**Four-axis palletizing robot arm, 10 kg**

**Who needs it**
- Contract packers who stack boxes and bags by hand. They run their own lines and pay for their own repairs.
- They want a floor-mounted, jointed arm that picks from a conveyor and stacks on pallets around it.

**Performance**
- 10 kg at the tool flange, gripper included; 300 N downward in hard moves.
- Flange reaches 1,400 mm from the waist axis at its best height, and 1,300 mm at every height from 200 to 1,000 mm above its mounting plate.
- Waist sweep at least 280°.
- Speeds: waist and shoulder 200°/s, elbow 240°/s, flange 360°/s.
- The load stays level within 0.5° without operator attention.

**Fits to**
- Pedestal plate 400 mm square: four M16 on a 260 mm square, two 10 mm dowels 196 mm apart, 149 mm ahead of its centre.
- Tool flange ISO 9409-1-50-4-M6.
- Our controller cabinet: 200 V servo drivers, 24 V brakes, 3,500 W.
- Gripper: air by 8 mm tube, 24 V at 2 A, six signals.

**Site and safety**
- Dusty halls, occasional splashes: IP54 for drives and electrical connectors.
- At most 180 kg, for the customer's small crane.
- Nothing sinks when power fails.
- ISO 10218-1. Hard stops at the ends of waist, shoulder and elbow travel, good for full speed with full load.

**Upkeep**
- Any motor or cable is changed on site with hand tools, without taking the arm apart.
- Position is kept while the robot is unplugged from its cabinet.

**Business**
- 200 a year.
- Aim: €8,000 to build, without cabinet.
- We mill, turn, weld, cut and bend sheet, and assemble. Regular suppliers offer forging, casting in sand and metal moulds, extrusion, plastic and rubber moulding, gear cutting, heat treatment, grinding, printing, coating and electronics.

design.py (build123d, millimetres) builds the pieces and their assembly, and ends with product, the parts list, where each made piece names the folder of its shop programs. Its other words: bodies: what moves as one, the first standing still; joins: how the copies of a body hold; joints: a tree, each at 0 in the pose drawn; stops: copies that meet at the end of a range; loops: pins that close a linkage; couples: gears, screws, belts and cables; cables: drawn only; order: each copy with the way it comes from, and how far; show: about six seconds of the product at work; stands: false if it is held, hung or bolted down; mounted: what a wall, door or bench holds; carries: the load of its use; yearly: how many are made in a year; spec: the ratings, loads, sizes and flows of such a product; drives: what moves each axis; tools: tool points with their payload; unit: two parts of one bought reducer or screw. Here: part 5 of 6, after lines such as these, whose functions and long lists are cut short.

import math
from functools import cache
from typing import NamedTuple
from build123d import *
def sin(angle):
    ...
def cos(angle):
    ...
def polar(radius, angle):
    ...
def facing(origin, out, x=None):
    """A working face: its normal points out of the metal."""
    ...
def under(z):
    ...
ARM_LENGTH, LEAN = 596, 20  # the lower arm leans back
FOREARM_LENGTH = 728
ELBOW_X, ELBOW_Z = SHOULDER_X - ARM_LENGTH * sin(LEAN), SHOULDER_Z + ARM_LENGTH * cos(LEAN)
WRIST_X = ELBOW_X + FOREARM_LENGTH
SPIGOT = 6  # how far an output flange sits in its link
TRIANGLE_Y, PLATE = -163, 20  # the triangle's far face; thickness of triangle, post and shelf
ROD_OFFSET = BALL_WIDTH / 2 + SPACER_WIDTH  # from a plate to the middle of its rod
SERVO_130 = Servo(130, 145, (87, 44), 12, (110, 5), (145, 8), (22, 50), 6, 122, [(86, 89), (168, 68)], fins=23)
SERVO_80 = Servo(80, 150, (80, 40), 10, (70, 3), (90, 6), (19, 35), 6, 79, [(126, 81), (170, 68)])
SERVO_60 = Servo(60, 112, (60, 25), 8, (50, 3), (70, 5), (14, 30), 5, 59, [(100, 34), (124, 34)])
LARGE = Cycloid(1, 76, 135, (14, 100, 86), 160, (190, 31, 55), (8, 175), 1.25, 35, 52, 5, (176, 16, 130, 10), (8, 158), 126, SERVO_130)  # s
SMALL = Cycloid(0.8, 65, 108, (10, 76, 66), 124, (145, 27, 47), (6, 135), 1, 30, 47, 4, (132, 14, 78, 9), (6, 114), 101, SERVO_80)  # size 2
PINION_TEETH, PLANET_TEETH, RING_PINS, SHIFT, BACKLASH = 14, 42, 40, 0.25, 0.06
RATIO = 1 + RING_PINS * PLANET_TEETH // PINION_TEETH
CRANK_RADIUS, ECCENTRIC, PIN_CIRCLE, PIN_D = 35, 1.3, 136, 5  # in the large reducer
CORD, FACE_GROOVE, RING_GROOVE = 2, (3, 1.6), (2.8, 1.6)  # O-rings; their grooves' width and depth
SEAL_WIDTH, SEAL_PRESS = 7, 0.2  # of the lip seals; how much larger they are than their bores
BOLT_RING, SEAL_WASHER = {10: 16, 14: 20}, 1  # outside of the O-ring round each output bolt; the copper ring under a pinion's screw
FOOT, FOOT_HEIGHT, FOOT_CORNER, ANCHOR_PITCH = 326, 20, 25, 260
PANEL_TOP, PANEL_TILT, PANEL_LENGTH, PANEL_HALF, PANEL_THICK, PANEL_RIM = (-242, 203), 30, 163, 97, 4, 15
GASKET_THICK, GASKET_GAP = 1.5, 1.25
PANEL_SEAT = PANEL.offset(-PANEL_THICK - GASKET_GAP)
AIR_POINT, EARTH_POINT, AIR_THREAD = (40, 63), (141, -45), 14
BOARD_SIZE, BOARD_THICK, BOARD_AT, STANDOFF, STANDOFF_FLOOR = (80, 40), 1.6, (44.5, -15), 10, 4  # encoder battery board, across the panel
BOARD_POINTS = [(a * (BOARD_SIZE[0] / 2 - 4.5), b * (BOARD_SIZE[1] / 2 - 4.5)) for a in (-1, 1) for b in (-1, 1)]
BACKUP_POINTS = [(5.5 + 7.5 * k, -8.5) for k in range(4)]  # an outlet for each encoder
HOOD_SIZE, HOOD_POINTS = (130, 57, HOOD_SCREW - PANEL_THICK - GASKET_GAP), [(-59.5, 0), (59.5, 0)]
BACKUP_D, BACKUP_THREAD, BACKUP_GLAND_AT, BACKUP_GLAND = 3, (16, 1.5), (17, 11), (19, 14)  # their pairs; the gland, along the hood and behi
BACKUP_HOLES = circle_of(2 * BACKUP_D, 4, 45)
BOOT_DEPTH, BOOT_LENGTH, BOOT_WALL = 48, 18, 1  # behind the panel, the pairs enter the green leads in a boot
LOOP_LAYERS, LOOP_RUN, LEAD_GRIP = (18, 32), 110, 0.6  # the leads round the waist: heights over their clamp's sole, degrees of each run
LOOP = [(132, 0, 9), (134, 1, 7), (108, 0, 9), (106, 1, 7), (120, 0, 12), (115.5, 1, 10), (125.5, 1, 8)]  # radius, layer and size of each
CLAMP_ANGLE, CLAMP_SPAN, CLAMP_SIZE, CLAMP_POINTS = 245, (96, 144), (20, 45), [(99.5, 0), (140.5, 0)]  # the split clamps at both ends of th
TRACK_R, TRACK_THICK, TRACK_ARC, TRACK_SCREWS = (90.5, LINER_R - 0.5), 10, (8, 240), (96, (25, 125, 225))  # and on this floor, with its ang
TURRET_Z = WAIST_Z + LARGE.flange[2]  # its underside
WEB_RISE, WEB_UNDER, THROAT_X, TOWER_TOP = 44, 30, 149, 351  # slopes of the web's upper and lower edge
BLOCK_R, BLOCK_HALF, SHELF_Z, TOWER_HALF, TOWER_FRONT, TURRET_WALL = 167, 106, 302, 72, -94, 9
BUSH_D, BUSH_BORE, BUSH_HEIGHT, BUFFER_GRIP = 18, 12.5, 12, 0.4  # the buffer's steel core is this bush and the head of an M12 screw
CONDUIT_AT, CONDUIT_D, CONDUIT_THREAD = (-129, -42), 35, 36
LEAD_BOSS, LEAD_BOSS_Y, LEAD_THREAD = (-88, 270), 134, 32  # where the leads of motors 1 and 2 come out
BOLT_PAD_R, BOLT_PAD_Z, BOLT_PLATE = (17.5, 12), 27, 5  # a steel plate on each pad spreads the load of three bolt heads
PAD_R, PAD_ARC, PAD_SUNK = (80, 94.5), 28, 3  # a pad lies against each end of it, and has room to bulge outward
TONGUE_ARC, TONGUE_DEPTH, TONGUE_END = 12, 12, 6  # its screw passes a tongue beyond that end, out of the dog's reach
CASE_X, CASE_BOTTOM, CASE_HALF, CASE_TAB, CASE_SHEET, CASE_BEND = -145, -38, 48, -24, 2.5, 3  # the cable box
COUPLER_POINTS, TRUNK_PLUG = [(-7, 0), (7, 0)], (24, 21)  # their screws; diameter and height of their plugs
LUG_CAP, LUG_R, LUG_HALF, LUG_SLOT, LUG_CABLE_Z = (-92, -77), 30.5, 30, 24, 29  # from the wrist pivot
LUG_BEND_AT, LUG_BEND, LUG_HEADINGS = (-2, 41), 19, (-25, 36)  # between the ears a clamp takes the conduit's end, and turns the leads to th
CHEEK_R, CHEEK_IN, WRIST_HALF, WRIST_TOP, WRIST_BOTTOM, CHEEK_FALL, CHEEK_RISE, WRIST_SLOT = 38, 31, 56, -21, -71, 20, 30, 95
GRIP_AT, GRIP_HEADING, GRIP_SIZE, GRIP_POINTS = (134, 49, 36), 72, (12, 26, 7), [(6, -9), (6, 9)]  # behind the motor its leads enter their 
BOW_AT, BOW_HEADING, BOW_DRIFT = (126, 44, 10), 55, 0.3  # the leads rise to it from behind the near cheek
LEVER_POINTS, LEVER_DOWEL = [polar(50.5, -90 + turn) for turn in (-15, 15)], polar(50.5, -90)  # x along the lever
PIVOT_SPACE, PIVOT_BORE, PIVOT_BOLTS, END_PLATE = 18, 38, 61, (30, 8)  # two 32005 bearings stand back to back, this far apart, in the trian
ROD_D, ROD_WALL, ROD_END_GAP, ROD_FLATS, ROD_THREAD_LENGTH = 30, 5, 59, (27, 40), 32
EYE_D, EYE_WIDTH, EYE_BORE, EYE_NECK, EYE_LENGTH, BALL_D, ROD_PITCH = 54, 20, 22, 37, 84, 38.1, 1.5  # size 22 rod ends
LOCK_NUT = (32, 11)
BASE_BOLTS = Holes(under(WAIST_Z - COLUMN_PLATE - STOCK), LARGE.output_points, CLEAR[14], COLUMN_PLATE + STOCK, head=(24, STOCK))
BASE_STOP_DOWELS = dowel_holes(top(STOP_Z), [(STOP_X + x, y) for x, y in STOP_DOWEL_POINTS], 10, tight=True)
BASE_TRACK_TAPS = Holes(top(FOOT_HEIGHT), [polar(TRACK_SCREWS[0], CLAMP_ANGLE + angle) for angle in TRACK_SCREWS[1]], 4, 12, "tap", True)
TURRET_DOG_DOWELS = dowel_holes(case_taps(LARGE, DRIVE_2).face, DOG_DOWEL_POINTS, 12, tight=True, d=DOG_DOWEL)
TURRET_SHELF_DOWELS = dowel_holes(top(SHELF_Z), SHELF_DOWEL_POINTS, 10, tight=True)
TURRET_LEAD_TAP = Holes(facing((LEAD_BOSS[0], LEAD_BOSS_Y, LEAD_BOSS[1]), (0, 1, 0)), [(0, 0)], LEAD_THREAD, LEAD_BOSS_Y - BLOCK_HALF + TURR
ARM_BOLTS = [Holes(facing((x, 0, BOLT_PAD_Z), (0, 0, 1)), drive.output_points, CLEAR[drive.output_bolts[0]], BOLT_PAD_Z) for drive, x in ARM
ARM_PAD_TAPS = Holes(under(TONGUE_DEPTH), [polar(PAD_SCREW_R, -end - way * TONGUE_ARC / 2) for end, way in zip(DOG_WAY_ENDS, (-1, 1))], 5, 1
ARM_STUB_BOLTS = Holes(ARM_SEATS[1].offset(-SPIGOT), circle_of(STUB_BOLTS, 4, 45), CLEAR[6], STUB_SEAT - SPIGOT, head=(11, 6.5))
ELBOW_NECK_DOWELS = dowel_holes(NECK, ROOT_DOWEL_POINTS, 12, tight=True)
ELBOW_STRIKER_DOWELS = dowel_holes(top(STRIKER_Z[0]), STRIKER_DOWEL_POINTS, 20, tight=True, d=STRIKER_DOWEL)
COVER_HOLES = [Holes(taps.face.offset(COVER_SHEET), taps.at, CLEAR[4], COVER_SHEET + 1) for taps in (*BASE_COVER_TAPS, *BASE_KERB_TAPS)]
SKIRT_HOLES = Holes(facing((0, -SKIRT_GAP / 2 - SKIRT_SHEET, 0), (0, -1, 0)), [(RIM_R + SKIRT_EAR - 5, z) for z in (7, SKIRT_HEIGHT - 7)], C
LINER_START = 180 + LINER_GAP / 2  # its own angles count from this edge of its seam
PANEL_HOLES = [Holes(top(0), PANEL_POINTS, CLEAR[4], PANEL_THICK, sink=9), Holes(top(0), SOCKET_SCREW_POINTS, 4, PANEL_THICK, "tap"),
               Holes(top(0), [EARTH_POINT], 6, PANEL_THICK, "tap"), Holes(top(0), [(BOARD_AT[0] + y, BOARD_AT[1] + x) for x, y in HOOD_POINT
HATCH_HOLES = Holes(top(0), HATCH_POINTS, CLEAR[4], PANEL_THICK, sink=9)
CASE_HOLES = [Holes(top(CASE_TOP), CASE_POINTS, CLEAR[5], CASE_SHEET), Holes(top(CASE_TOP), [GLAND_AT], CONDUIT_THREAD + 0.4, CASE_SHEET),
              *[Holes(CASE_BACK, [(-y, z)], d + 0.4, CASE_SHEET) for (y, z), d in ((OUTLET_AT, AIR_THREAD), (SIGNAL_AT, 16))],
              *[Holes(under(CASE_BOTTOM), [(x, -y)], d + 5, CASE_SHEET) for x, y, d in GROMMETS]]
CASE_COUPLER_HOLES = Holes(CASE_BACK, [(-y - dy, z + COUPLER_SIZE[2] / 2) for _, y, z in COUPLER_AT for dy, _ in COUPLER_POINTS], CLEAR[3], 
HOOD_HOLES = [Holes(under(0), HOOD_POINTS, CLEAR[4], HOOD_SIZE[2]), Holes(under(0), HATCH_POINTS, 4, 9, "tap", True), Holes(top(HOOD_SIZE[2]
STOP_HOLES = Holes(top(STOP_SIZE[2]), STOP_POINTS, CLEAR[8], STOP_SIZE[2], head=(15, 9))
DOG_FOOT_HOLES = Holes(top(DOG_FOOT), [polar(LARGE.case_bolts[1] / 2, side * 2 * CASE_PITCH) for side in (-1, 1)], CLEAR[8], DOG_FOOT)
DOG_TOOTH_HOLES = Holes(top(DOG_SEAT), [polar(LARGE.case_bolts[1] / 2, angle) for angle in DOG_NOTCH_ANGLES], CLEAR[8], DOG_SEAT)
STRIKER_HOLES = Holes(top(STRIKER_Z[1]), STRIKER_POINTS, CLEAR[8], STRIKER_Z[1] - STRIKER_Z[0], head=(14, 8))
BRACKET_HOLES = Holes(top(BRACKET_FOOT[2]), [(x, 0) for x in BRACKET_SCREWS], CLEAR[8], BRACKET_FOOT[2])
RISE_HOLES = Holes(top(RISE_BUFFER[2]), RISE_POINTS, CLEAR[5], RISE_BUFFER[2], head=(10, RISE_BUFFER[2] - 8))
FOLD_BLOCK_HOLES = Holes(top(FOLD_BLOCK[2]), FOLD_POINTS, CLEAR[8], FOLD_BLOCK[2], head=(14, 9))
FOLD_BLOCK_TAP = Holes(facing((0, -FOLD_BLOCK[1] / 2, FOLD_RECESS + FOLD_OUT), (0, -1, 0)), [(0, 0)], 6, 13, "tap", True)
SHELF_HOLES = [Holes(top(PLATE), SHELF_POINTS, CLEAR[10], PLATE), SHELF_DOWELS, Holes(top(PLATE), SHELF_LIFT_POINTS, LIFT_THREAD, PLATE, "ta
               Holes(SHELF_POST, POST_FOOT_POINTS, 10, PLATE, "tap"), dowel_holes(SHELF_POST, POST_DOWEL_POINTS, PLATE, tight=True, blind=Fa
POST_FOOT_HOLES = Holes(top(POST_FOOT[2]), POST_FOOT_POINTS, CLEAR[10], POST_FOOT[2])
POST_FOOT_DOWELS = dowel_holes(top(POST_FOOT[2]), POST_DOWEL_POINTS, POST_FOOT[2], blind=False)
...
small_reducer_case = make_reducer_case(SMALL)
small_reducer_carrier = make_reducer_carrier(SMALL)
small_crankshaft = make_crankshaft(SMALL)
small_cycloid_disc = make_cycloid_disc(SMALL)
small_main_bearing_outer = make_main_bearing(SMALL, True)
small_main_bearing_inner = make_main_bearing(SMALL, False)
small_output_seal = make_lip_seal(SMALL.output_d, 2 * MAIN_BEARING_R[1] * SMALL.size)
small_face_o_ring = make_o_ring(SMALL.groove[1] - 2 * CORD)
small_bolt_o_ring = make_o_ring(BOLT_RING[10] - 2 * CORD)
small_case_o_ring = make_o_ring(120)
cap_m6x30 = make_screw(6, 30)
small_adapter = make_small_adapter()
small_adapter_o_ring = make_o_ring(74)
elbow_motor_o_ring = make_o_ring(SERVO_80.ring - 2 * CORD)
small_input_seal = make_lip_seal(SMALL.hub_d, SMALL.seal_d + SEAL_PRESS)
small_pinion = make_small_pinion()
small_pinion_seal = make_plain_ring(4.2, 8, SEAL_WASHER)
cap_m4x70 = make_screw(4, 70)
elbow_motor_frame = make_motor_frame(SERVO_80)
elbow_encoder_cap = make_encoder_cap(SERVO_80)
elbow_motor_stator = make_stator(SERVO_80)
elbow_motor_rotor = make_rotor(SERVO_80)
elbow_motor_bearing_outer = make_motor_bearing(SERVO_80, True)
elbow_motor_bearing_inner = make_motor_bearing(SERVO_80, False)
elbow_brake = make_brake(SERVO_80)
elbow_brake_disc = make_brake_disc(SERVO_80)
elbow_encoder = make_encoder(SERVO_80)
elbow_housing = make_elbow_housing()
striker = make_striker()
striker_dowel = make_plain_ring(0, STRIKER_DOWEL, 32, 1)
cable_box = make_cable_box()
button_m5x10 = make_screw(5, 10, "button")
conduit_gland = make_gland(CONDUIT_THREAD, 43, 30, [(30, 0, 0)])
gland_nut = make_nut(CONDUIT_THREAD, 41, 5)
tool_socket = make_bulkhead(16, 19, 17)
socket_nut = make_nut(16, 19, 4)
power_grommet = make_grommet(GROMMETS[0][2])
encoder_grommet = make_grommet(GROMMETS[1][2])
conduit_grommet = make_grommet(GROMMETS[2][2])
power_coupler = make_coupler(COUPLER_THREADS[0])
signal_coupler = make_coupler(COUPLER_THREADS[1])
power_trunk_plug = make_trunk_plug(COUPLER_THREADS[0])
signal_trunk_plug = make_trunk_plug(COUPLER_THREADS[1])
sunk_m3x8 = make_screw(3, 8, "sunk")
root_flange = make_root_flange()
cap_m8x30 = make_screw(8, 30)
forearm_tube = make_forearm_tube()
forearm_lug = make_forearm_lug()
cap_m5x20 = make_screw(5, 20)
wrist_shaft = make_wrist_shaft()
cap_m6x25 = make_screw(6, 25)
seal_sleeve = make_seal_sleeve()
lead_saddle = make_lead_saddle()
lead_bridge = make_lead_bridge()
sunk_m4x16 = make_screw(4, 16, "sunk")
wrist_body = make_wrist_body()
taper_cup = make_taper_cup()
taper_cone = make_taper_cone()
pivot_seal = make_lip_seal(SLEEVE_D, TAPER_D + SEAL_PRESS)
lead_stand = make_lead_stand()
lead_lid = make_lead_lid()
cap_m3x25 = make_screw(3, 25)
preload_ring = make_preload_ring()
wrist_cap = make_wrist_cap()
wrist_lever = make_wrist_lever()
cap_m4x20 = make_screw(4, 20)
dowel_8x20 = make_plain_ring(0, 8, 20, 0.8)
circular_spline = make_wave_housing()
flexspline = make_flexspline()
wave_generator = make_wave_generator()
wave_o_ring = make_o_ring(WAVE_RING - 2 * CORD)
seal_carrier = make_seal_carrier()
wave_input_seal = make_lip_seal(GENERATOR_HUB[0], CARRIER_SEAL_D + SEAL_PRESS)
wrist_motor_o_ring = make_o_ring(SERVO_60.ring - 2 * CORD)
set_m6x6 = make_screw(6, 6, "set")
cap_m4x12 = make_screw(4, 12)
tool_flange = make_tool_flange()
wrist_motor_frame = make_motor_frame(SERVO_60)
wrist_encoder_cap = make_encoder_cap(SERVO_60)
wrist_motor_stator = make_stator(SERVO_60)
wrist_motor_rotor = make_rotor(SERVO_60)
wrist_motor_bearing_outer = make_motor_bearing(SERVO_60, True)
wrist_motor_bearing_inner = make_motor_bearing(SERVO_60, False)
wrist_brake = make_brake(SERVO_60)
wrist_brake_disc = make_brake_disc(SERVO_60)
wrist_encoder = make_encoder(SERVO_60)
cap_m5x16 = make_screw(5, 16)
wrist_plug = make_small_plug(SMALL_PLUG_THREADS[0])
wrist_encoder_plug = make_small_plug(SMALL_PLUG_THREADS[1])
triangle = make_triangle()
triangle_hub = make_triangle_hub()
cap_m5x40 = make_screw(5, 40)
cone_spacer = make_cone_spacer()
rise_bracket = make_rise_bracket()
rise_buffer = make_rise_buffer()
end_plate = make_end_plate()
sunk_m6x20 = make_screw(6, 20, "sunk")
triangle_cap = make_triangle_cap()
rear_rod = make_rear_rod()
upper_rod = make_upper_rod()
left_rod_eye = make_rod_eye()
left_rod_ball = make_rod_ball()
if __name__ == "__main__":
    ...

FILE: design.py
    left_lock_nut = make_nut(EYE_BORE, *LOCK_NUT)
    rod_pin = make_rod_pin()
    lever_pin = make_lever_pin()
    spacer = make_spacer()
    pin_cap = make_pin_cap()

    assembly = Compound(children=[
        Location() * base,  # Base-1
        Location() * wrap_cover,  # Wrap cover-1
        *[seat * cap_m4x8 for holes in COVER_HOLES[:2] for seat in holes.seats()],  # Cover screw
        *[seat * cap_m4x14 for holes in COVER_HOLES[2:] for seat in holes.seats()],  # Kerb screw
        Rot(0, 0, LINER_START) * wall_liner,  # Wall liner-1
        Pos(0, 0, FOOT_HEIGHT) * floor_liner,  # Floor liner-1
        *[seat * sunk_m4x20 for seat in BASE_TRACK_TAPS.seats(TRACK_THICK - 0.2)],  # Liner screw
        STOP * stop_block,  # Stop block-1
        *[STOP * seat * cap_m8x35 for seat in STOP_HOLES.seats()],  # Stop screw

        *[seat * dowel_6x20 for seat in BASE_STOP_DOWELS.seats(-BASE_STOP_DOWELS.depth)],  # Stop dowel
        Location(PANEL_SEAT) * gasket,  # Gasket-1
        PANEL_PLACE * panel,  # Panel-1
        *[PANEL_PLACE * seat * sunk_m4x12 for seat in PANEL_HOLES[0].seats()],  # Panel screw
        *[place * panel_socket for place in SOCKETS],  # Panel socket
        *[PANEL_PLACE * seat * cap_m4x8 for seat in PANEL_HOLES[1].seats(2.5)],  # Socket screw
        *[place * main_plug for place in SOCKETS],  # Main plug
        *[place * air_fitting for place in (AIR_INLET,)],  # Air fitting
        OUTLET * air_fitting,  # Air outlet-1
        *[place * Pos(0, 0, -wall) * FLIP * air_nut for place, wall in ((AIR_INLET, PANEL_THICK), (OUTLET, CASE_SHEET))],  # Air nut
        PANEL_PLACE * Pos(*EARTH_POINT, 1.6) * cap_m6x16,  # Earth screw-1
        PANEL_PLACE * Pos(*EARTH_POINT) * earth_washer,  # Earth washer-1
        *[place * earth_lock_washer for place in (EARTH_STUD, BASE_EARTH)],  # Earth lock washer
        *[place * earth_lug for place in EARTH_LUGS],  # Earth lug
        EARTH_LUGS[1] * Pos(0, 0, TERMINAL_RING) * earth_nut,  # Earth nut-1
        EARTH_LUGS[2] * Pos(0, 0, TERMINAL_RING) * cap_m6x12,  # Base earth screw-1
        *[HOOD * seat * FLIP * standoff for seat in HOOD_HOLES[2].seats()],  # Standoff
        BOARD * battery_board,  # Battery board-1
        *[BOARD * Pos(x, y, BOARD_THICK) * cap_m3x6 for x, y in BOARD_POINTS],  # Board screw
        HOOD * Pos(0, 0, -GASKET_GAP) * hood_gasket,  # Hood gasket-1
        HOOD * battery_hood,  # Battery hood-1
        HOOD_GLAND * hood_gland,  # Hood gland-1
        *[place * encoder_boot for place in BOOTS[:2]],  # Encoder boot
        BOOTS[2] * trunk_boot,  # Trunk boot-1
        *[HOOD * Pos(*point, HOOD_SIZE[2]) * hood_screw for point in HOOD_POINTS],  # Hood screw
        HATCH * battery_hatch,  # Battery hatch-1
        *[HATCH * seat * sunk_m4x12 for seat in HATCH_HOLES.seats()],  # Hatch screw
        *[place * harness_clamp for place in CLAMPS],  # Harness clamp
        *[place * harness_bar for place in CLAMPS],  # Harness bar
        *[place * harness_lid for place in CLAMPS],  # Harness lid
        *[place * Pos(*point, CLAMP_SIZE[1]) * cap_m4x55 for place in CLAMPS for point in CLAMP_POINTS],  # Clamp screw
        *[place * set_m10x8 for place in GREASE_PLUGS],  # Grease plug
        *[stage.case * large_reducer_case for stage in LARGE_STAGES],  # Large reducer case
        *[stage.carrier * large_reducer_carrier for stage in LARGE_STAGES],  # Large reducer carrier
        *[place * large_crankshaft for stage in LARGE_STAGES for place in stage.cranks],  # Large crankshaft
        *[place * large_cycloid_disc for stage in LARGE_STAGES for place in stage.discs],  # Large cycloid disc
        *[place * large_main_bearing_outer for stage in LARGE_STAGES for place in stage.bearings],  # Large main bearing outer
        *[place * large_main_bearing_inner for stage in LARGE_STAGES for place in stage.bearings],  # Large main bearing inner
        *[stage.at(SPIGOT + 1) * large_output_seal for stage in LARGE_STAGES],  # Large output seal
        *[stage.at(-FACE_GROOVE[1] / 2) * large_face_o_ring for stage in LARGE_STAGES],  # Large face O-ring
        *[place * large_bolt_o_ring for stage in LARGE_STAGES for place in stage.bolt_rings],  # Large bolt O-ring
        *[stage.at(LARGE.flange[2] + 7 + RING_GROOVE[0] / 2) * large_case_o_ring for stage in LARGE_STAGES],  # Large case O-ring
        *[seat * cap_m8x40 for seat in LARGE_CASE_SEATS],  # Large case screw
        *[seat * cap_m14x40 for seat in BASE_BOLTS.seats()],  # Waist bolt
        *[stage.case * large_adapter for stage in LARGE_STAGES],  # Large adapter
        *[stage.at(stage.spigot_end + 3 + RING_GROOVE[0] / 2) * large_adapter_o_ring for stage in LARGE_STAGES],  # Large adapter O-ring
        *[stage.at(stage.spigot_end + SEAL_WIDTH + 1) * FLIP * large_input_seal for stage in LARGE_STAGES],  # Large input seal
        *[stage.case * seat * cap_m8x20 for stage in LARGE_STAGES for seat in adapter_holes(LARGE)[0].seats()],  # Large adapter screw
        *[stage.pinion * large_pinion for stage in LARGE_STAGES],  # Large pinion
        *[stage.pinion_end * large_pinion_seal for stage in LARGE_STAGES],  # Large pinion seal
        *[stage.pinion_end * Pos(0, 0, SEAL_WASHER) * cap_m5x80 for stage in LARGE_STAGES],  # Large pinion screw
        *[stage.motor * large_motor_frame for stage in LARGE_STAGES],  # Large motor frame
        *[stage.motor * Pos(0, 0, -FACE_GROOVE[1] / 2) * large_motor_o_ring for stage in LARGE_STAGES],  # Large motor O-ring
        *[stage.motor * large_encoder_cap for stage in LARGE_STAGES],  # Large encoder cap
        *[stage.motor * large_motor_stator for stage in LARGE_STAGES],  # Large motor stator
        *[stage.rotor * large_motor_rotor for stage in LARGE_STAGES],  # Large motor rotor
        *[place * large_motor_bearing_outer for stage in LARGE_STAGES for place in motor_bearings(stage.motor, SERVO_130)],  # Large motor bearing outer
        *[place * large_motor_bearing_inner for stage in LARGE_STAGES for place in motor_bearings(stage.motor, SERVO_130)],  # Large motor bearing inner
        *[stage.motor * large_brake for stage in LARGE_STAGES],  # Large brake
        *[stage.motor * large_brake_disc for stage in LARGE_STAGES],  # Large brake disc
        *[stage.motor * large_encoder for stage in LARGE_STAGES],  # Large encoder
        *[stage.motor * seat * cap_m8x25 for stage in LARGE_STAGES for seat in motor_holes(SERVO_130).seats()],  # Large motor screw
        *[place * motor_plug for place in PLUGS[::2]],  # Motor plug
        *[place * encoder_plug for place in PLUGS[1::2]],  # Encoder plug
        Location() * turret,  # Turret-1
        SKIRT * skirt,  # Skirt-1
        *[SKIRT * seat * cap_m3x10 for seat in SKIRT_HOLES.seats()],  # Skirt screw
        *[SKIRT * seat * FLIP * lock_nut_m3 for seat in SKIRT_HOLES.seats(-SKIRT_HOLES.depth)],  # Skirt nut
        WAIST_BUFFER * buffer,  # Buffer-1
        WAIST_BUFFER * buffer_bush,  # Buffer bush-1
        WAIST_BUFFER * Pos(0, 0, BUSH_HEIGHT) * cap_m12x25,  # Buffer screw-1
        DOG * stop_dog,  # Stop dog-1
        *[DOG * seat * cap_m8x55 for seat in DOG_FOOT_HOLES.seats()],  # Dog screw
        *[DOG * seat * cap_m8x110 for seat in DOG_TOOTH_HOLES.seats()],  # Tooth screw
        *[seat * dog_dowel for seat in TURRET_DOG_DOWELS.seats(-TURRET_DOG_DOWELS.depth)],  # Dog dowel
        CONDUIT_ELBOW * conduit_elbow,  # Conduit elbow-1
        TURRET_LEAD_TAP.seats()[0] * lead_gland,  # Lead gland-1
        Pos(0, 0, SHELF_Z) * shelf,  # Shelf-1
        *[Pos(0, 0, SHELF_Z) * seat * cap_m10x35 for seat in SHELF_HOLES[0].seats()],  # Shelf screw
        *[seat * dowel_6x30 for seat in TURRET_SHELF_DOWELS.seats(-TURRET_SHELF_DOWELS.depth)],  # Shelf dowel
        POST_FOOT_PLACE * post_foot,  # Post foot-1
        POST * post,  # Post-1
        *[POST_FOOT_PLACE * seat * cap_m10x30 for seat in POST_FOOT_HOLES.seats()],  # Post screw
        *[POST_FOOT_PLACE * seat * FLIP * dowel_6x30 for seat in POST_FOOT_DOWELS.seats()],  # Post dowel
        ARM * lower_arm,  # Lower arm-1
        *[place * shoulder_plate for place in BOLT_PLATES[0]],  # Shoulder plate
        *[place * elbow_plate for place in BOLT_PLATES[1]],  # Elbow plate
        *[ARM * seat * cap_m14x45 for seat in ARM_BOLTS[0].seats(BOLT_PLATE)],  # Shoulder bolt
        *[ARM * seat * cap_m10x40 for seat in ARM_BOLTS[1].seats(BOLT_PLATE)],  # Elbow bolt
        PADS[0] * back_stop_pad,  # Back stop pad-1
        PADS[1] * stop_pad,  # Stop pad-1
        *[ARM * seat * button_m5x20 for seat in ARM_PAD_TAPS.seats(TONGUE_DEPTH - PAD_SUNK)],  # Pad screw
        FOLD * buffer_block,  # Buffer block-1
        *[FOLD * seat * cap_m8x35 for seat in FOLD_BLOCK_HOLES.seats()],  # Block screw
        FOLD * FOLD_BLOCK_TAP.seats()[0] * elbow_buffer,  # Elbow buffer-1
        STUB * stub,  # Stub-1
        STUB * Pos(0, 0, -FACE_GROOVE[1] / 2) * stub_o_ring,  # Stub O-ring-1
        *[ARM * seat * cap_m6x20 for seat in ARM_STUB_BOLTS.seats()],  # Stub screw
        *[place * Pos(0, 0, 10) * stud_m5x20 for place in PILLARS],  # Pillar stud
        *[place * holder_pillar for place in PILLARS],  # Holder pillar
        *[place * conduit_holder for place in HOLDERS],  # Conduit holder
        *[place * holder_lid for place in HOLDERS],  # Holder lid
        *[place * Pos(0, 0, 4) * button_m5x12 for place in HOLDERS],  # Holder screw
        ELBOW_STAGE.case * small_reducer_case,  # Small reducer case-1
        ELBOW_STAGE.carrier * small_reducer_carrier,  # Small reducer carrier-1
        *[place * small_crankshaft for place in ELBOW_STAGE.cranks],  # Small crankshaft
        *[place * small_cycloid_disc for place in ELBOW_STAGE.discs],  # Small cycloid disc
        *[place * small_main_bearing_outer for place in ELBOW_STAGE.bearings],  # Small main bearing outer
        *[place * small_main_bearing_inner for place in ELBOW_STAGE.bearings],  # Small main bearing inner
        ELBOW_STAGE.at(SPIGOT + 1) * small_output_seal,  # Small output seal-1
        ELBOW_STAGE.at(-FACE_GROOVE[1] / 2) * small_face_o_ring,  # Small face O-ring-1
        *[place * small_bolt_o_ring for place in ELBOW_STAGE.bolt_rings],  # Small bolt O-ring
        ELBOW_STAGE.at(SMALL.flange[2] + 7 + RING_GROOVE[0] / 2) * small_case_o_ring,  # Small case O-ring-1
        *[ELBOW_STAGE.case * seat * cap_m6x30 for seat in case_holes(SMALL).seats()],  # Small case screw
        ELBOW_STAGE.case * small_adapter,  # Small adapter-1
        ELBOW_STAGE.at(ELBOW_STAGE.spigot_end + 3 + RING_GROOVE[0] / 2) * small_adapter_o_ring,  # Small adapter O-ring-1
        ELBOW_STAGE.at(ELBOW_STAGE.spigot_end + SEAL_WIDTH + 1) * FLIP * small_input_seal,  # Small input seal-1
        *[ELBOW_STAGE.case * seat * cap_m6x16 for seat in adapter_holes(SMALL)[0].seats()],  # Small adapter screw
        ELBOW_STAGE.pinion * small_pinion,  # Small pinion-1
        ELBOW_STAGE.pinion_end * small_pinion_seal,  # Small pinion seal-1
        ELBOW_STAGE.pinion_end * Pos(0, 0, SEAL_WASHER) * cap_m4x70,  # Small pinion screw-1
        ELBOW_STAGE.motor * elbow_motor_frame,  # Elbow motor frame-1
        ELBOW_STAGE.motor * Pos(0, 0, -FACE_GROOVE[1] / 2) * elbow_motor_o_ring,  # Elbow motor O-ring-1
        ELBOW_STAGE.motor * elbow_encoder_cap,  # Elbow encoder cap-1
        ELBOW_STAGE.motor * elbow_motor_stator,  # Elbow motor stator-1
        ELBOW_STAGE.rotor * elbow_motor_rotor,  # Elbow motor rotor-1
        *[place * elbow_motor_bearing_outer for place in motor_bearings(ELBOW_STAGE.motor, SERVO_80)],  # Elbow motor bearing outer
        *[place * elbow_motor_bearing_inner for place in motor_bearings(ELBOW_STAGE.motor, SERVO_80)],  # Elbow motor bearing inner
        ELBOW_STAGE.motor * elbow_brake,  # Elbow brake-1
        ELBOW_STAGE.motor * elbow_brake_disc,  # Elbow brake disc-1
        ELBOW_STAGE.motor * elbow_encoder,  # Elbow encoder-1
        *[ELBOW_STAGE.motor * seat * cap_m6x20 for seat in motor_holes(SERVO_80).seats()],  # Elbow motor screw
        ELBOW * elbow_housing,  # Elbow housing-1
        ELBOW * striker,  # Striker-1
        *[ELBOW * seat * cap_m8x30 for seat in STRIKER_HOLES.seats()],  # Striker screw
        *[ELBOW * seat * striker_dowel for seat in ELBOW_STRIKER_DOWELS.seats(-ELBOW_STRIKER_DOWELS.depth)],  # Striker dowel
        ELBOW * cable_box,  # Cable box-1
        *[ELBOW * seat * button_m5x10 for seat in CASE_HOLES[0].seats()],  # Box screw
        GLAND * conduit_gland,  # Conduit gland-1
        GLAND * Pos(0, 0, -CASE_SHEET) * FLIP * gland_nut,  # Gland nut-1
        SIGNAL_SOCKET * tool_socket,  # Tool socket-1
        SIGNAL_SOCKET * Pos(0, 0, -CASE_SHEET) * FLIP * socket_nut,  # Socket nut-1
        GROMMET_PLACES[0] * power_grommet,  # Power grommet-1
        GROMMET_PLACES[1] * encoder_grommet,  # Encoder grommet-1
        GROMMET_PLACES[2] * conduit_grommet,  # Conduit grommet-1
        COUPLERS[0] * power_coupler,  # Power coupler-1
        COUPLERS[1] * signal_coupler,  # Signal coupler-1
        *[ELBOW * seat * sunk_m3x8 for seat in CASE_COUPLER_HOLES.seats()],  # Coupler screw
        TRUNK_PLUGS[0] * power_trunk_plug,  # Power trunk plug-1
        TRUNK_PLUGS[1] * signal_trunk_plug,  # Signal trunk plug-1
        ROOT * root_flange,  # Root flange-1
        *[ROOT * seat * cap_m8x30 for seat in ROOT_HOLES.seats()],  # Root screw
        *[ELBOW * seat * dowel_6x20 for seat in ELBOW_NECK_DOWELS.seats(-ELBOW_NECK_DOWELS.depth)],  # Root dowel
        TUBE * forearm_tube,  # Forearm tube-1
        WRIST * forearm_lug,  # Forearm lug-1
        side_view(WRIST_X, 0, ELBOW_Z, 90) * wrist_shaft,  # Wrist shaft-1
        *[WRIST * seat * cap_m6x25 for seat in LUG_PINCH_HOLES.seats()],  # Pinch screw
        WRIST * lead_saddle,  # Lead saddle-1
        WRIST * lead_bridge,  # Lead bridge-1
        *[WRIST * seat * sunk_m4x16 for seat in BRIDGE_HOLES.seats()],  # Bridge screw
        *[cheek * Pos(0, 0, LUG_HALF - WRIST_HALF) * seal_sleeve for cheek in CHEEKS],  # Seal sleeve
        WRIST * wrist_body,  # Wrist body-1
        WRIST * lead_stand,  # Lead stand-1
        *[WRIST * seat * cap_m4x14 for seat in STAND_HOLES.seats()],  # Stand screw
        WRIST * lead_lid,  # Lead lid-1
        *[WRIST * seat * cap_m3x25 for seat in GRIP_HOLES.seats()],  # Lid screw
        *[WRIST * seat * FLIP * lock_nut_m3 for seat in GRIP_HOLES.seats(-GRIP_HOLES.depth)],  # Lid nut
        *[cheek * Pos(0, 0, -PRELOAD_THICK) * FLIP * taper_cup for cheek in CHEEKS],  # Wrist bearing cup
        *[cheek * Pos(0, 0, -PRELOAD_THICK) * FLIP * taper_cone for cheek in CHEEKS],  # Wrist bearing cone
        *[cheek * Pos(0, 0, CHEEK_IN - WRIST_HALF) * pivot_seal for cheek in CHEEKS],  # Wrist seal
        CHEEKS[0] * FLIP * preload_ring,  # Preload ring-1
        CHEEKS[1] * wrist_cap,  # Wrist cap-1
        *[CHEEKS[1] * seat * cap_m4x14 for seat in WRIST_CAP_HOLES.seats()],  # Wrist cap screw
        LEVER * wrist_lever,  # Wrist lever-1
        *[LEVER * seat * cap_m4x20 for seat in LEVER_HOLES[0].seats()],  # Lever screw
        LEVER * Pos(*LEVER_DOWEL, -10) * dowel_8x20,  # Lever dowel-1
        WAVE * circular_spline,  # Circular spline-1
        WAVE * flexspline,  # Flexspline-1
        WAVE * Rot(0, 0, 90) * wave_generator,  # Wave generator-1
        WAVE * Location(under(WAVE_WEB[0])) * small_pinion_seal,  # Wave generator seal-1
        WAVE * Location(under(WAVE_WEB[0] - SEAL_WASHER)) * cap_m4x12,  # Wave generator screw-1
        WAVE * Pos(0, 0, FACE_GROOVE[1] / 2) * wave_o_ring,  # Wave O-ring-1
        WRIST_MOTOR * seal_carrier,  # Seal carrier-1
        WRIST_MOTOR * Pos(0, 0, CARRIER_SHOULDER) * FLIP * wave_input_seal,  # Wave input seal-1
        WRIST_MOTOR * Pos(0, 0, -FACE_GROOVE[1] / 2) * wrist_motor_o_ring,  # Wrist motor O-ring-1
        *[WRIST * taps.seats(-0.5)[0] * set_m6x6 for taps in WRIST_GREASE_TAPS],  # Wrist grease plug

        *[WAVE * seat * cap_m5x20 for seat in WAVE_HOLES.seats()],  # Wave screw
        TOOL * tool_flange,  # Tool flange-1
        *[TOOL * seat * cap_m5x20 for seat in TOOL_HOLES[0].seats()],  # Flange screw
        WRIST_MOTOR * wrist_motor_frame,  # Wrist motor frame-1
        WRIST_MOTOR * wrist_encoder_cap,  # Wrist encoder cap-1
        WRIST_MOTOR * wrist_motor_stator,  # Wrist motor stator-1
        WRIST_MOTOR * wrist_motor_rotor,  # Wrist motor rotor-1
        *[place * wrist_motor_bearing_outer for place in motor_bearings(WRIST_MOTOR, SERVO_60)],  # Wrist motor bearing outer
        *[place * wrist_motor_bearing_inner for place in motor_bearings(WRIST_MOTOR, SERVO_60)],  # Wrist motor bearing inner
        WRIST_MOTOR * wrist_brake,  # Wrist brake-1
        WRIST_MOTOR * wrist_brake_disc,  # Wrist brake disc-1
        WRIST_MOTOR * wrist_encoder,  # Wrist encoder-1
        *[WRIST_MOTOR * seat * cap_m5x16 for seat in motor_holes(SERVO_60).seats()],  # Wrist motor screw
        WRIST_PLUGS[0] * wrist_plug,  # Wrist plug-1
        WRIST_PLUGS[1] * wrist_encoder_plug,  # Wrist encoder plug-1
        TRIANGLE * triangle,  # Triangle-1
        TRIANGLE * triangle_hub,  # Triangle hub-1
        *[TRIANGLE * seat * cap_m5x40 for seat in HUB_HOLES.seats()],  # Hub screw
        *[place * taper_cup for place in PIVOT_BEARINGS],  # Pivot bearing outer
        *[place * taper_cone for place in PIVOT_BEARINGS],  # Pivot bearing inner
        TRIANGLE * Pos(0, 0, PIVOT_SEATS[1]) * cone_spacer,  # Cone spacer-1
        TRIANGLE * Pos(0, 0, HUB_END + SEAL_WIDTH) * FLIP * pivot_seal,  # Pivot seal-1
        BRACKET * rise_bracket,  # Rise bracket-1
        *[BRACKET * seat * cap_m8x30 for seat in BRACKET_HOLES.seats()],  # Bracket screw
        *[TRIANGLE * seat * dowel_8x20 for seat in TRIANGLE_BRACKET_DOWELS.seats(-TRIANGLE_BRACKET_DOWELS.depth)],  # Bracket dowel
        RISE_PLACE * rise_buffer,  # Rise buffer-1
        *[RISE_PLACE * seat * cap_m5x20 for seat in RISE_HOLES.seats()],  # Rise buffer screw
        TRIANGLE * Pos(0, 0, PLATE) * end_plate,  # End plate-1
        TRIANGLE * Pos(0, 0, PLATE + END_PLATE[1]) * sunk_m6x20,  # Stub end screw-1
        TRIANGLE * Pos(0, 0, PLATE) * triangle_cap,  # Triangle cap-1
        *[TRIANGLE * Pos(0, 0, PLATE) * seat * cap_m4x12 for seat in CAP_HOLES.seats()],  # Triangle cap screw
        REAR_ROD * Pos(ARM_LENGTH / 2, 0) * ALONG_X * rear_rod,  # Rear rod-1
        UPPER_ROD * Pos(FOREARM_LENGTH / 2, 0) * ALONG_X * upper_rod,  # Upper rod-1
        *[eye * left_rod_eye for eye in EYES[::2]],  # Left rod eye
        *[eye * left_rod_eye for eye in EYES[1::2]],  # Right rod eye
        *[eye * left_rod_ball for eye in EYES[::2]],  # Left rod ball
        *[eye * left_rod_ball for eye in EYES[1::2]],  # Right rod ball
        *[eye * ALONG_X * Pos(0, 0, ROD_END_GAP - LOCK_NUT[1]) * left_lock_nut for eye in EYES[::2]],  # Left lock nut
        *[eye * ALONG_X * Pos(0, 0, ROD_END_GAP - LOCK_NUT[1]) * left_lock_nut for eye in EYES[1::2]],  # Right lock nut
        *[place * rod_pin for place in PINS[:3]],  # Rod pin
        PINS[3] * lever_pin,  # Lever pin-1
        *[eye * Pos(0, 0, ROD_OFFSET) * FLIP * spacer for eye in EYES],  # Spacer
        *[place * pin_cap for place in PIN_CAPS],  # Pin cap
        *[place * seat * cap_m4x12 for place in PIN_CAPS for seat in PIN_CAP_HOLES.seats()],  # Pin screw
    ])


# ================================================================ the product
def named(name, first, last=None):
    """Copies first to last, or 1 to first."""
    return [f"{name}-{k}" for k in (range(first, last + 1) if last else range(1, first + 1))]


def made(folder, material, finish):
    return {"folder": folder, "material": material, "finish": finish}


def screw(size, finish="blackened steel"):
    return {"bought": size, "finish": finish}


def bought(name, material, finish, grams, *threads):
    return {"bought": name, "material": material, "finish": finish, "grams": grams} | ({"threads": list(threads)} if threads else {})


def spot(place, x=0, y=0, z=0):
    return [round(v, 3) for v in (place * Pos(x, y, z)).position]


def way(place, x=0, y=0, z=1):
    return [round(v, 5) for v in ((place * Pos(x, y, z)).position - place.position).normalized()]


def thread(d, pitch, start, end, male=True, place=Location()):
    return {"male": male, "d": d, "pitch": pitch, "from": spot(place, z=start), "to": spot(place, z=end)}


def tapped(holes):
    return [thread(holes.d, holes.pitch, 0, -holes.depth, False, seat) for seat in holes.seats()]


def rod_threads(centres):
    half = centres / 2 - ROD_END_GAP
    return {"threads": [thread(EYE_BORE, ROD_PITCH, end * half, end * (half - ROD_THREAD_LENGTH), False) for end in (-1, 1)]}


def socket_thread(servo, which):
    return thread(*((SMALL_PLUG_THREADS[which], 1, 0, 8) if servo is SERVO_60 else (PLUG_THREADS[which], 1.5, 0, 14)), place=Location(socket_face(servo, which)))


TEAL, SLATE, CREAM, EYE_FINISH = "#1f879e paint", "#4b4e58 paint", "#d8d2a4 plastic", "#aab2c6 paint"
LARGE_REDUCER = "cycloidal reducer, size 40E, 121 to 1, 412 N m, with main bearings"
SMALL_REDUCER = "cycloidal reducer, size 20E, 121 to 1, 167 N m, with main bearings"
WAVE_REDUCER = "strain wave reducer, unit 20, 50 to 1, 25 N m, with crossed roller bearing"
LARGE_MOTOR = "AC servo motor 130 mm, 200 V 1.5 kW, 4.8 N m, 4500 rpm, with 24 V brake and 17-bit absolute encoder"
ELBOW_MOTOR = "AC servo motor 80 mm, 200 V 1 kW, 3.2 N m, 6000 rpm, with 24 V brake and 17-bit absolute encoder"
FLANGE_MOTOR = "AC servo motor 60 mm, 200 V 400 W, 1.3 N m, 5000 rpm, with 24 V brake and 17-bit absolute encoder"
LEFT_ROD_END, RIGHT_ROD_END = (f"rod end M22 x 1.5, male, {hand}-hand, bore 22, 52 kN" for hand in ("left", "right"))
TAPER_BEARING, PIVOT_SEAL = "taper roller bearing 32005, 25 x 47 x 15", "rotary shaft seal 32 x 47 x 7, type A, nbr"
EYE_THREAD = thread(EYE_BORE, ROD_PITCH, EYE_NECK + 1, EYE_LENGTH, place=ALONG_X)
UP, DOWN, NEAR, FAR, AHEAD, BACK = [0, 0, 1], [0, 0, -1], [0, -1, 0], [0, 1, 0], [1, 0, 0], [-1, 0, 0]
# joint, its stage, the bodies of case and carrier, how the carrier turns in the case, and the names and number of its pieces
STAGES = [("waist", WAIST_STAGE, "turret", "base", -1, "Large", "Large", 1), ("shoulder", SHOULDER_STAGE, "turret", "arm", 1, "Large", "Large", 2), ("elbow", ELBOW_STAGE, "forearm", "arm", 1, "Small", "Elbow", 1)]


def hinge(name, on, moves, at, axis, limits=None, **more):
    return {"name": name, "type": "hinge", "on": on, "moves": moves, "at": at, "axis": axis} | ({"range": limits} if limits else {}) | more


def stage_joints(joint, stage, case, carrier, *_):
    axis, throw = way(stage.case), ECCENTRIC * stage.drive.size
    cranks = [hinge(f"{joint} crank {k}", carrier, f"{joint} crank {k}", spot(place, z=level(stage.drive, DISC_Z[0] - 5)), axis) for k, place in enumerate(stage.cranks, 1)]
    discs = [hinge(f"{joint} disc {k}", f"{joint} crank 1", f"{joint} disc {k}", spot(stage.cranks[0], side * throw, 0, level(stage.drive, z + DISC_THICK / 2)), axis) for k, side, z in zip((1, 2), (1, -1), DISC_Z)]
    return [hinge(f"{joint} rotor", case, f"{joint} rotor", spot(stage.motor, z=10), axis), *cranks, *discs]


def stage_couples(joint, stage, case, carrier, sense, size, motor, n):
    couples = [{"follows": f"{joint} rotor", "drive": joint, "ratio": sense * RATIO, "between": [f"{size} pinion-{n}", f"{size} crankshaft-{2 * n - 1}"]}]
    for k in (1, 2):
        crank, wheel = f"{size} crankshaft-{2 * n - 2 + k}", f"{size} cycloid disc-{2 * n - 2 + k}"
        couples += [{"follows": f"{joint} disc {k}", "drive": joint, "ratio": sense * RING_PINS, "between": [wheel, f"{size} reducer case-{n}"], "unit": True},
                    {"follows": f"{joint} crank {k}", "drive": f"{joint} disc {k}", "ratio": -1, "between": [crank, wheel], "unit": True}]
    return couples


def put(copies, source=None, travel=60):
    return {"put": [copies] if isinstance(copies, str) else copies} | ({"from": source, "travel": travel} if source else {})


def aside(name, steps, source, travel):
    """Builds a group on the bench, then fits it."""
    return [{"group": name, "steps": steps}, put("@" + name, source, travel)]


def motor_parts(motor, n):
    pairs = [copy for ring in ("outer", "inner") for copy in named(f"{motor} motor bearing {ring}", 2 * n - 1, 2 * n)]
    return [f"{motor} {part}-{n}" for part in ("motor frame", "motor stator", "motor rotor", "brake", "brake disc", "encoder", "encoder cap")] + pairs


def fit_reducer(joint, stage, case, carrier, sense, size, motor, n):
    out = way(stage.case, z=-1)
    pairs = [copy for part in ("crankshaft", "cycloid disc", "main bearing outer", "main bearing inner") for copy in named(f"{size} {part}", 2 * n - 1, 2 * n)]
    unit = [f"{size} {part}-{n}" for part in ("reducer case", "reducer carrier", "output seal")] + pairs
    screws = named(f"{size} case screw", 16 * n - 15, len(LARGE_CASE_SEATS) if joint == "shoulder" else 16)
    return [*aside(f"{joint} reducer", [put(unit), put(f"{size} case O-ring-{n}", way(stage.case), 30)], out, 110), put(screws, out, 90)]


def fit_motor(joint, stage, case, carrier, sense, size, motor, n):
    out, into = way(stage.case, z=-1), way(stage.case)
    return [*aside(f"{joint} adapter", [put(f"{size} adapter-{n}"), put(f"{size} input seal-{n}", out, 20), put(f"{size} adapter O-ring-{n}", out, 20)], into, 260),
            put(named(f"{size} adapter screw", 4 * n - 3, 4 * n), into, 260), put(f"{motor} motor O-ring-{n}", into, 260),
            *aside(f"{joint} motor", [put(motor_parts(motor, n)), put(f"{size} pinion-{n}", out, 60), put(f"{size} pinion seal-{n}", out, 10), put(f"{size} pinion screw-{n}", out, 90)], into, 360),
            put(named(f"{motor} motor screw", 4 * n - 3, 4 * n), into, 240)]


def build_rod(name, n):
    ends = [(hand, way(EYES[2 * n - 2 + k], -1, 0, 0)) for k, hand in enumerate(("Left", "Right"))]
    steps = [put(f"{name}-1")]
    for hand, out in ends:
        steps += aside(f"{name} {hand} end".lower(), [put([f"{hand} rod eye-{n}", f"{hand} rod ball-{n}"]), put(f"{hand} lock nut-{n}", [-v for v in out], 50)], out, 40)
    return steps


def fit_clamp(k, source):
    return [*[put(f"Harness {bar}-{k}", source) for bar in ("clamp", "bar", "lid")], put(named("Clamp screw", 2 * k - 1, 2 * k), source)]


def fit_pin(k):
    head, tip = way(EYES[k - 1], z=-1), way(EYES[k - 1])
    return [put(f"Spacer-{k}", way(EYES[k - 1], 0, 1, 0), 60), put(f"Rod pin-{k}" if k < 4 else "Lever pin-1", head, 70), put(f"Pin cap-{k}", tip, 15), put(named("Pin screw", 4 * k - 3, 4 * k), tip, 20)]


PANEL_OUT, PANEL_IN = way(PANEL_PLACE), way(PANEL_PLACE, z=-1)
ORDER = [  # every screw but the earth screws goes in with thread-locker, which is not drawn
    put("Base-1"), put("Grease plug-1", AHEAD, 20), put("Floor liner-1", UP, 200), put(named("Liner screw", 3), UP), *fit_clamp(1, UP),
    put("Earth lock washer-2", UP, 20), put("Earth lug-3", UP, 20), put("Base earth screw-1", UP, 20),
    put("Wall liner-1", UP, 220), put("Wrap cover-1", UP, 220), put(named("Cover screw", 4) + ["Kerb screw-1"], NEAR, 30), put(named("Cover screw", 5, 8) + ["Kerb screw-3"], FAR, 30), put("Kerb screw-2", AHEAD, 30),
    put(named("Stop dowel", 2), UP, 20), put("Stop block-1", UP), put(named("Stop screw", 2), UP), put(["Large face O-ring-1", *named("Large bolt O-ring", 6)], UP),
    *aside("turret", [put("Turret-1"), put("Grease plug-4", FAR, 30), put("Grease plug-5", UP, 30), *fit_reducer(*STAGES[0]), *fit_clamp(2, DOWN),
                      put("Skirt-1", DOWN, 80), put(named("Skirt screw", 2), way(SKIRT, 0, -1, 0), 15), put(named("Skirt nut", 2), way(SKIRT, 0, 1, 0), 10),
                      put("Buffer bush-1", DOWN, 40), put("Buffer screw-1", DOWN, 40), put("Buffer-1", DOWN, 40)], UP, 120),
    put(named("Waist bolt", 6), DOWN, 220), *fit_motor(*STAGES[0]), *fit_reducer(*STAGES[1]),
    put(named("Dog dowel", 2), NEAR), put("Stop dog-1", NEAR), put(named("Dog screw", 2) + named("Tooth screw", 3), NEAR, 120), *fit_motor(*STAGES[1]),
    *aside("lower arm", [put("Lower arm-1"), put("Stub O-ring-1", NEAR), put("Stub-1", NEAR), put(named("Stub screw", 4), FAR), put(["Stop pad-1", "Back stop pad-1"], FAR), put(named("Pad screw", 2), FAR),
                         put("Buffer block-1", FAR), put(named("Block screw", 2), FAR), put("Elbow buffer-1", way(FOLD, 0, -1, 0), 15),
                         put(["Large face O-ring-2", "Small face O-ring-1", *named("Large bolt O-ring", 7, 12), *named("Small bolt O-ring", 6)], FAR), put(named("Grease plug", 2, 3), NEAR)], NEAR, 80),
    put(named("Shoulder plate", 2), NEAR), put(named("Shoulder bolt", 6), NEAR, 80),
    *aside("elbow", [put("Elbow housing-1"), put("Grease plug-6", UP, 20), *fit_reducer(*STAGES[2]), *fit_motor(*STAGES[2])], FAR, 80), put(named("Elbow plate", 2), NEAR, 90), put(named("Elbow bolt", 6), NEAR, 110),
    put(named("Root dowel", 2), AHEAD, 20), *aside("forearm", [put("Root flange-1"), put("Forearm tube-1", AHEAD, 30), put("Forearm lug-1", AHEAD, 30)], AHEAD, 30), put(named("Root screw", 8), AHEAD, 50),
    # the pivot's seals are pressed down on a plate that lies in the fork
    *aside("wrist", [put("Wrist body-1"), put("Wrist seal-1", NEAR, 40), put("Wrist seal-2", FAR, 40),
                     put("Wave O-ring-1", DOWN), put(["Circular spline-1", "Flexspline-1"], DOWN, 70), put(named("Wave screw", 6), DOWN), put("Tool flange-1", DOWN, 20), put(named("Flange screw", 8), DOWN, 40),
                     *aside("flange motor", [put("Seal carrier-1"), put("Wave input seal-1", UP, 20), put("Wrist motor O-ring-1", UP, 20), put(motor_parts("Wrist", 1), UP, 90),
                                             put("Wave generator-1", DOWN), put("Wave generator seal-1", DOWN, 30), put("Wave generator screw-1", DOWN, 40)], UP, 90), put(named("Wrist motor screw", 4), UP, 160),
                     *[put(f"Wrist grease plug-{k}", way(Location(face)), 15) for k, face in enumerate(WRIST_GREASE_FACES, 1)]], AHEAD, 130),
    put("Wrist shaft-1", NEAR, 130), put(named("Pinch screw", 2), UP, 50), put("Seal sleeve-1", NEAR, 40), put("Seal sleeve-2", FAR, 40),
    put("Lead saddle-1", UP, 40), put("Lead bridge-1", UP, 40), put(named("Bridge screw", 2), UP, 30),
    *aside("wrist clamp", [put("Lead stand-1"), put("Lead lid-1", NEAR, 15), put(named("Lid screw", 2), FAR, 30), put(named("Lid nut", 2), NEAR, 15)], FAR, 30), put(named("Stand screw", 2), FAR, 20),
    put(["Wrist bearing cup-2", "Wrist bearing cone-2"], FAR, 30), put("Wrist cap-1", FAR, 20), put(named("Wrist cap screw", 8), FAR, 30),
    put(["Wrist bearing cup-1", "Wrist bearing cone-1"], NEAR, 30), put("Preload ring-1", NEAR, 20), put("Lever dowel-1", NEAR, 30), put("Wrist lever-1", NEAR, 30), put(named("Lever screw", 10), NEAR, 40),
    put("Shelf-1", BACK, 160), put(named("Shelf dowel", 2), UP, 40), put(named("Shelf screw", 4), UP), put(named("Post dowel", 2), UP, 30),
    *aside("post", [put("Post foot-1"), put("Post-1", UP, 30)], UP, 30), put(named("Post screw", 4), UP, 45),
    *aside("triangle", [put("Triangle-1"), put("Triangle hub-1", FAR, 20), put(named("Hub screw", 6), FAR, 50), put(["Pivot bearing outer-1", "Pivot bearing inner-1"], FAR, 40), put("Pivot seal-1", FAR, 20),
                        put(named("Bracket dowel", 2), FAR, 20), put("Rise bracket-1", FAR, 20), put(named("Bracket screw", 3), FAR, 40),
                        put("Rise buffer-1", way(RISE_PLACE), 20), put(named("Rise buffer screw", 2), way(RISE_PLACE))], NEAR, 110),
    put("Cone spacer-1", NEAR, 50), put(["Pivot bearing outer-2", "Pivot bearing inner-2"], NEAR, 30),
    put("End plate-1", NEAR, 20), put("Stub end screw-1", NEAR, 40), put("Triangle cap-1", NEAR, 30), put(named("Triangle cap screw", 6), NEAR, 30),
    *aside("rear rod", build_rod("Rear rod", 1), BACK, 120), *fit_pin(1), *fit_pin(2), *aside("upper rod", build_rod("Upper rod", 2), UP, 80), *fit_pin(3), *fit_pin(4),
    put(named("Striker dowel", 2), UP, 30), put("Striker-1", UP, 30), put(named("Striker screw", 2), UP, 40),
    *aside("cable box", [put("Cable box-1"), put("Conduit gland-1", UP, 30), put("Gland nut-1", DOWN, 15), put(["Air outlet-1", "Tool socket-1"], BACK, 30), put(["Air nut-2", "Socket nut-1"], AHEAD, 70),
                         put(["Power grommet-1", "Encoder grommet-1", "Conduit grommet-1"], DOWN, 15), put(["Power coupler-1", "Signal coupler-1"], AHEAD, 70), put(named("Coupler screw", 4), BACK, 20),
                         put(["Power trunk plug-1", "Signal trunk plug-1"], UP, 12)], BACK, 150), put(named("Box screw", 4), UP, 30),
    put("Conduit elbow-1", UP, 30), put("Lead gland-1", FAR, 30),
    put(named("Pillar stud", 2), NEAR), put(named("Holder pillar", 2), NEAR), put(named("Conduit holder", 2), NEAR), put(named("Holder screw", 2), NEAR), put(named("Holder lid", 2), NEAR),
    *[put(f"{('Motor', 'Encoder')[k % 2]} plug-{k // 2 + 1}", way(place), 20) for k, place in enumerate(PLUGS)], put(["Wrist plug-1", "Wrist encoder plug-1"], FAR, 20),
    put("Gasket-1", PANEL_OUT, 20),
    *aside("panel", [put("Panel-1"), put(named("Panel socket", 2), PANEL_OUT, 30), put(named("Socket screw", 8), PANEL_OUT, 30), put("Air fitting-1", PANEL_OUT, 30), put("Air nut-1", PANEL_IN, 30),
                     put("Earth washer-1", PANEL_OUT, 20), put("Earth screw-1", PANEL_OUT, 20), put("Earth lock washer-1", PANEL_IN, 20), put("Earth lug-1", PANEL_IN, 20), put("Earth lug-2", PANEL_IN, 20), put("Earth nut-1", PANEL_IN, 20),
                     put("Hood gasket-1", PANEL_IN, 30),
                     *aside("hood", [put("Battery hood-1"), put(named("Standoff", 4), PANEL_IN, 20), put("Hood gland-1", way(HOOD_GLAND), 15), put("Battery board-1", PANEL_OUT, 30), put(named("Board screw", 4), PANEL_OUT, 30)], PANEL_IN, 40),
                     put(named("Hood screw", 2), PANEL_IN, 40), put([*named("Encoder boot", 2), "Trunk boot-1"], PANEL_IN, 20)], PANEL_OUT, 80),
    put("Battery hatch-1", PANEL_OUT, 20), put(named("Hatch screw", 2), PANEL_OUT, 20),
    put(named("Panel screw", 8), PANEL_OUT, 30), put(named("Main plug", 2), PANEL_OUT, 30),
]


def route(body, *points, place=Location()):
    """Points of a cable on one body, each (x, y, z) or (x, y, z, direction)."""
    return [[body, spot(place, *p[:3]), way(place, *p[3]) if len(p) > 3 else None] for p in points]


def cable(d, finish, *routes):
    """Where no direction is given, the cable heads from its last point to its next."""
    through = [list(point) for part in routes for point in part]
    for before, here, after in zip(through, through[1:], through[2:]):
        heading = (Vector(here[1]) - Vector(before[1])).normalized() + (Vector(after[1]) - Vector(here[1])).normalized()
        here[2] = here[2] or [round(v, 4) for v in heading.normalized()]
    return {"d": d, "finish": finish, "through": through}


def from_panel(s, y, depth):
    return route("base", (s, y, -depth, DOWN), place=PANEL_PLACE)


def through_boot(k):
    return from_panel(*GREEN_LEADS[k], 20) + route("base", (0, 0, 0, DOWN), (0, 0, -BOOT_LENGTH, DOWN), place=BOOTS[k])


def backup_pair(k, hole, boot, point, *via):
    """Two cores from the board's outlet k to the hood's gland, and from there in their jacket into a boot."""
    (x, y), (inside, outside) = BACKUP_POINTS[k], route("base", *[(*BACKUP_HOLES[hole], z, UP) for z in (-6, BACKUP_GLAND[1])], place=HOOD_GLAND)
    arch = (BACKUP_GLAND_AT[0] + BACKUP_HOLES[hole][0] + 2 * x) / 3, y - 5, BOARD_THICK + 13
    cores = [cable(1.2, finish, route("base", (x, y + pin, BOARD_THICK + 7, UP), (arch[0], arch[1] + pin, arch[2]), place=BOARD), [inside]) for pin, finish in ((-1.25, RED), (1.25, BLACK))]
    return [*cores, cable(BACKUP_D, RED, [inside, outside], route("base", *via, place=PANEL_PLACE), route("base", (*point, 0, DOWN), (*point, -BOOT_LENGTH / 2, DOWN), place=BOOTS[boot]))]


def waist_loop(lead, gate_y):
    """From the clamp on the floor round the column, up in a rolling bend, and back to the clamp under the turret.

    The bend travels half of the waist's angle, 84 degrees either way, and so leaves 26 of each run in hand. It rolls on the floor liner
    and inside the wall liner. A braided sleeve bundles the leads between the clamps; it is not drawn
    """
    radius, layer, _ = LOOP[lead]
    low, high = FOOT_HEIGHT + LOOP_LAYERS[layer], TURRET_Z - LOOP_LAYERS[layer]
    run = [-7, *[LOOP_RUN * k / 4 for k in range(5)]]

    def around(turned, z, sense):
        return (*polar(radius, CLAMP_ANGLE + turned), z, (*polar(sense, CLAMP_ANGLE + turned + 90), 0))

    return [*route("base", (-175, gate_y, low + 12), *[around(turned, low, 1) for turned in (-22, *run)], (*polar(radius, CLAMP_ANGLE + LOOP_RUN + math.degrees((high - low) / 2 / radius)), (low + high) / 2, UP)),
            *route("turret", *[around(turned, high, -1) for turned in run[::-1]])]


def out_of_turret(hole, lead):
    gland, (_, (x, y)), (radius, layer, _) = TURRET_LEAD_TAP.seats()[0], LEAD_HOLES[hole], LOOP[lead]
    return route("turret", (*polar(radius, 200), TURRET_Z + 8 - LOOP_LAYERS[layer]), (-106 + x, 36, LEAD_BOSS[1] - y - 10)) + route("turret", (x, y, -32, UP), (x, y, 22, UP), place=gland)


def into_conduit(x, y):
    return route("turret", (CONDUIT_AT[0] + x, CONDUIT_AT[1] + y, 262, UP), (CONDUIT_AT[0] + x, CONDUIT_AT[1] + y, TOWER_TOP - 6, UP))


def from_conduit(x, y):
    return route("forearm", (x, y, -6, DOWN), place=GLAND)


def through_grommet(k):
    return route("forearm", (0, 0, 6, DOWN), (0, 0, -2, DOWN), place=GROMMET_PLACES[k])


def into_trunk_plug(k):
    return route("forearm", (0, 0, TRUNK_PLUG[1], DOWN), place=TRUNK_PLUGS[k])


def from_coupler(k, x, y):
    return route("forearm", (x, y, 0, DOWN), place=COUPLERS[k])


def into_plug(body, plug):
    return route(body, (PLUG_OUT, 0, PLUG_RUN + PLUG_BEND, BACK), place=plug)


def at_lug(k, heading):
    return route("base", (TERMINAL_BARREL[2], 0, 2, heading), place=EARTH_LUGS[k])


def into_wrist_plug(k):
    return route("wrist", (20, 0, 15, BACK), place=WRIST_PLUGS[k])


def over_pivot(k):
    """From the conduit's mouth through both clamps. Each lead has 165 between them, 15 more than their greatest distance, and bends no tighter than 3 diameters."""
    offset, bow = LEAD_OFFSETS[k], facing(BOW_AT, (0, 1, 0), (cos(BOW_HEADING), 0, sin(BOW_HEADING)))
    return [*[point for face in (LUG_MOUTH, on_lug_bend(sum(LUG_HEADINGS) / 2), LUG_EXIT) for point in route("forearm", (offset, 0, 0, UP), place=WRIST * Location(face))],
            *route("wrist", (0, -offset, offset / 2, (1, 0, BOW_DRIFT)), place=WRIST * Location(bow)),
            *route("wrist", (0, -offset, 0, AHEAD), (GRIP_SIZE[0], -offset, 0, AHEAD), place=WRIST * Location(GRIP))]
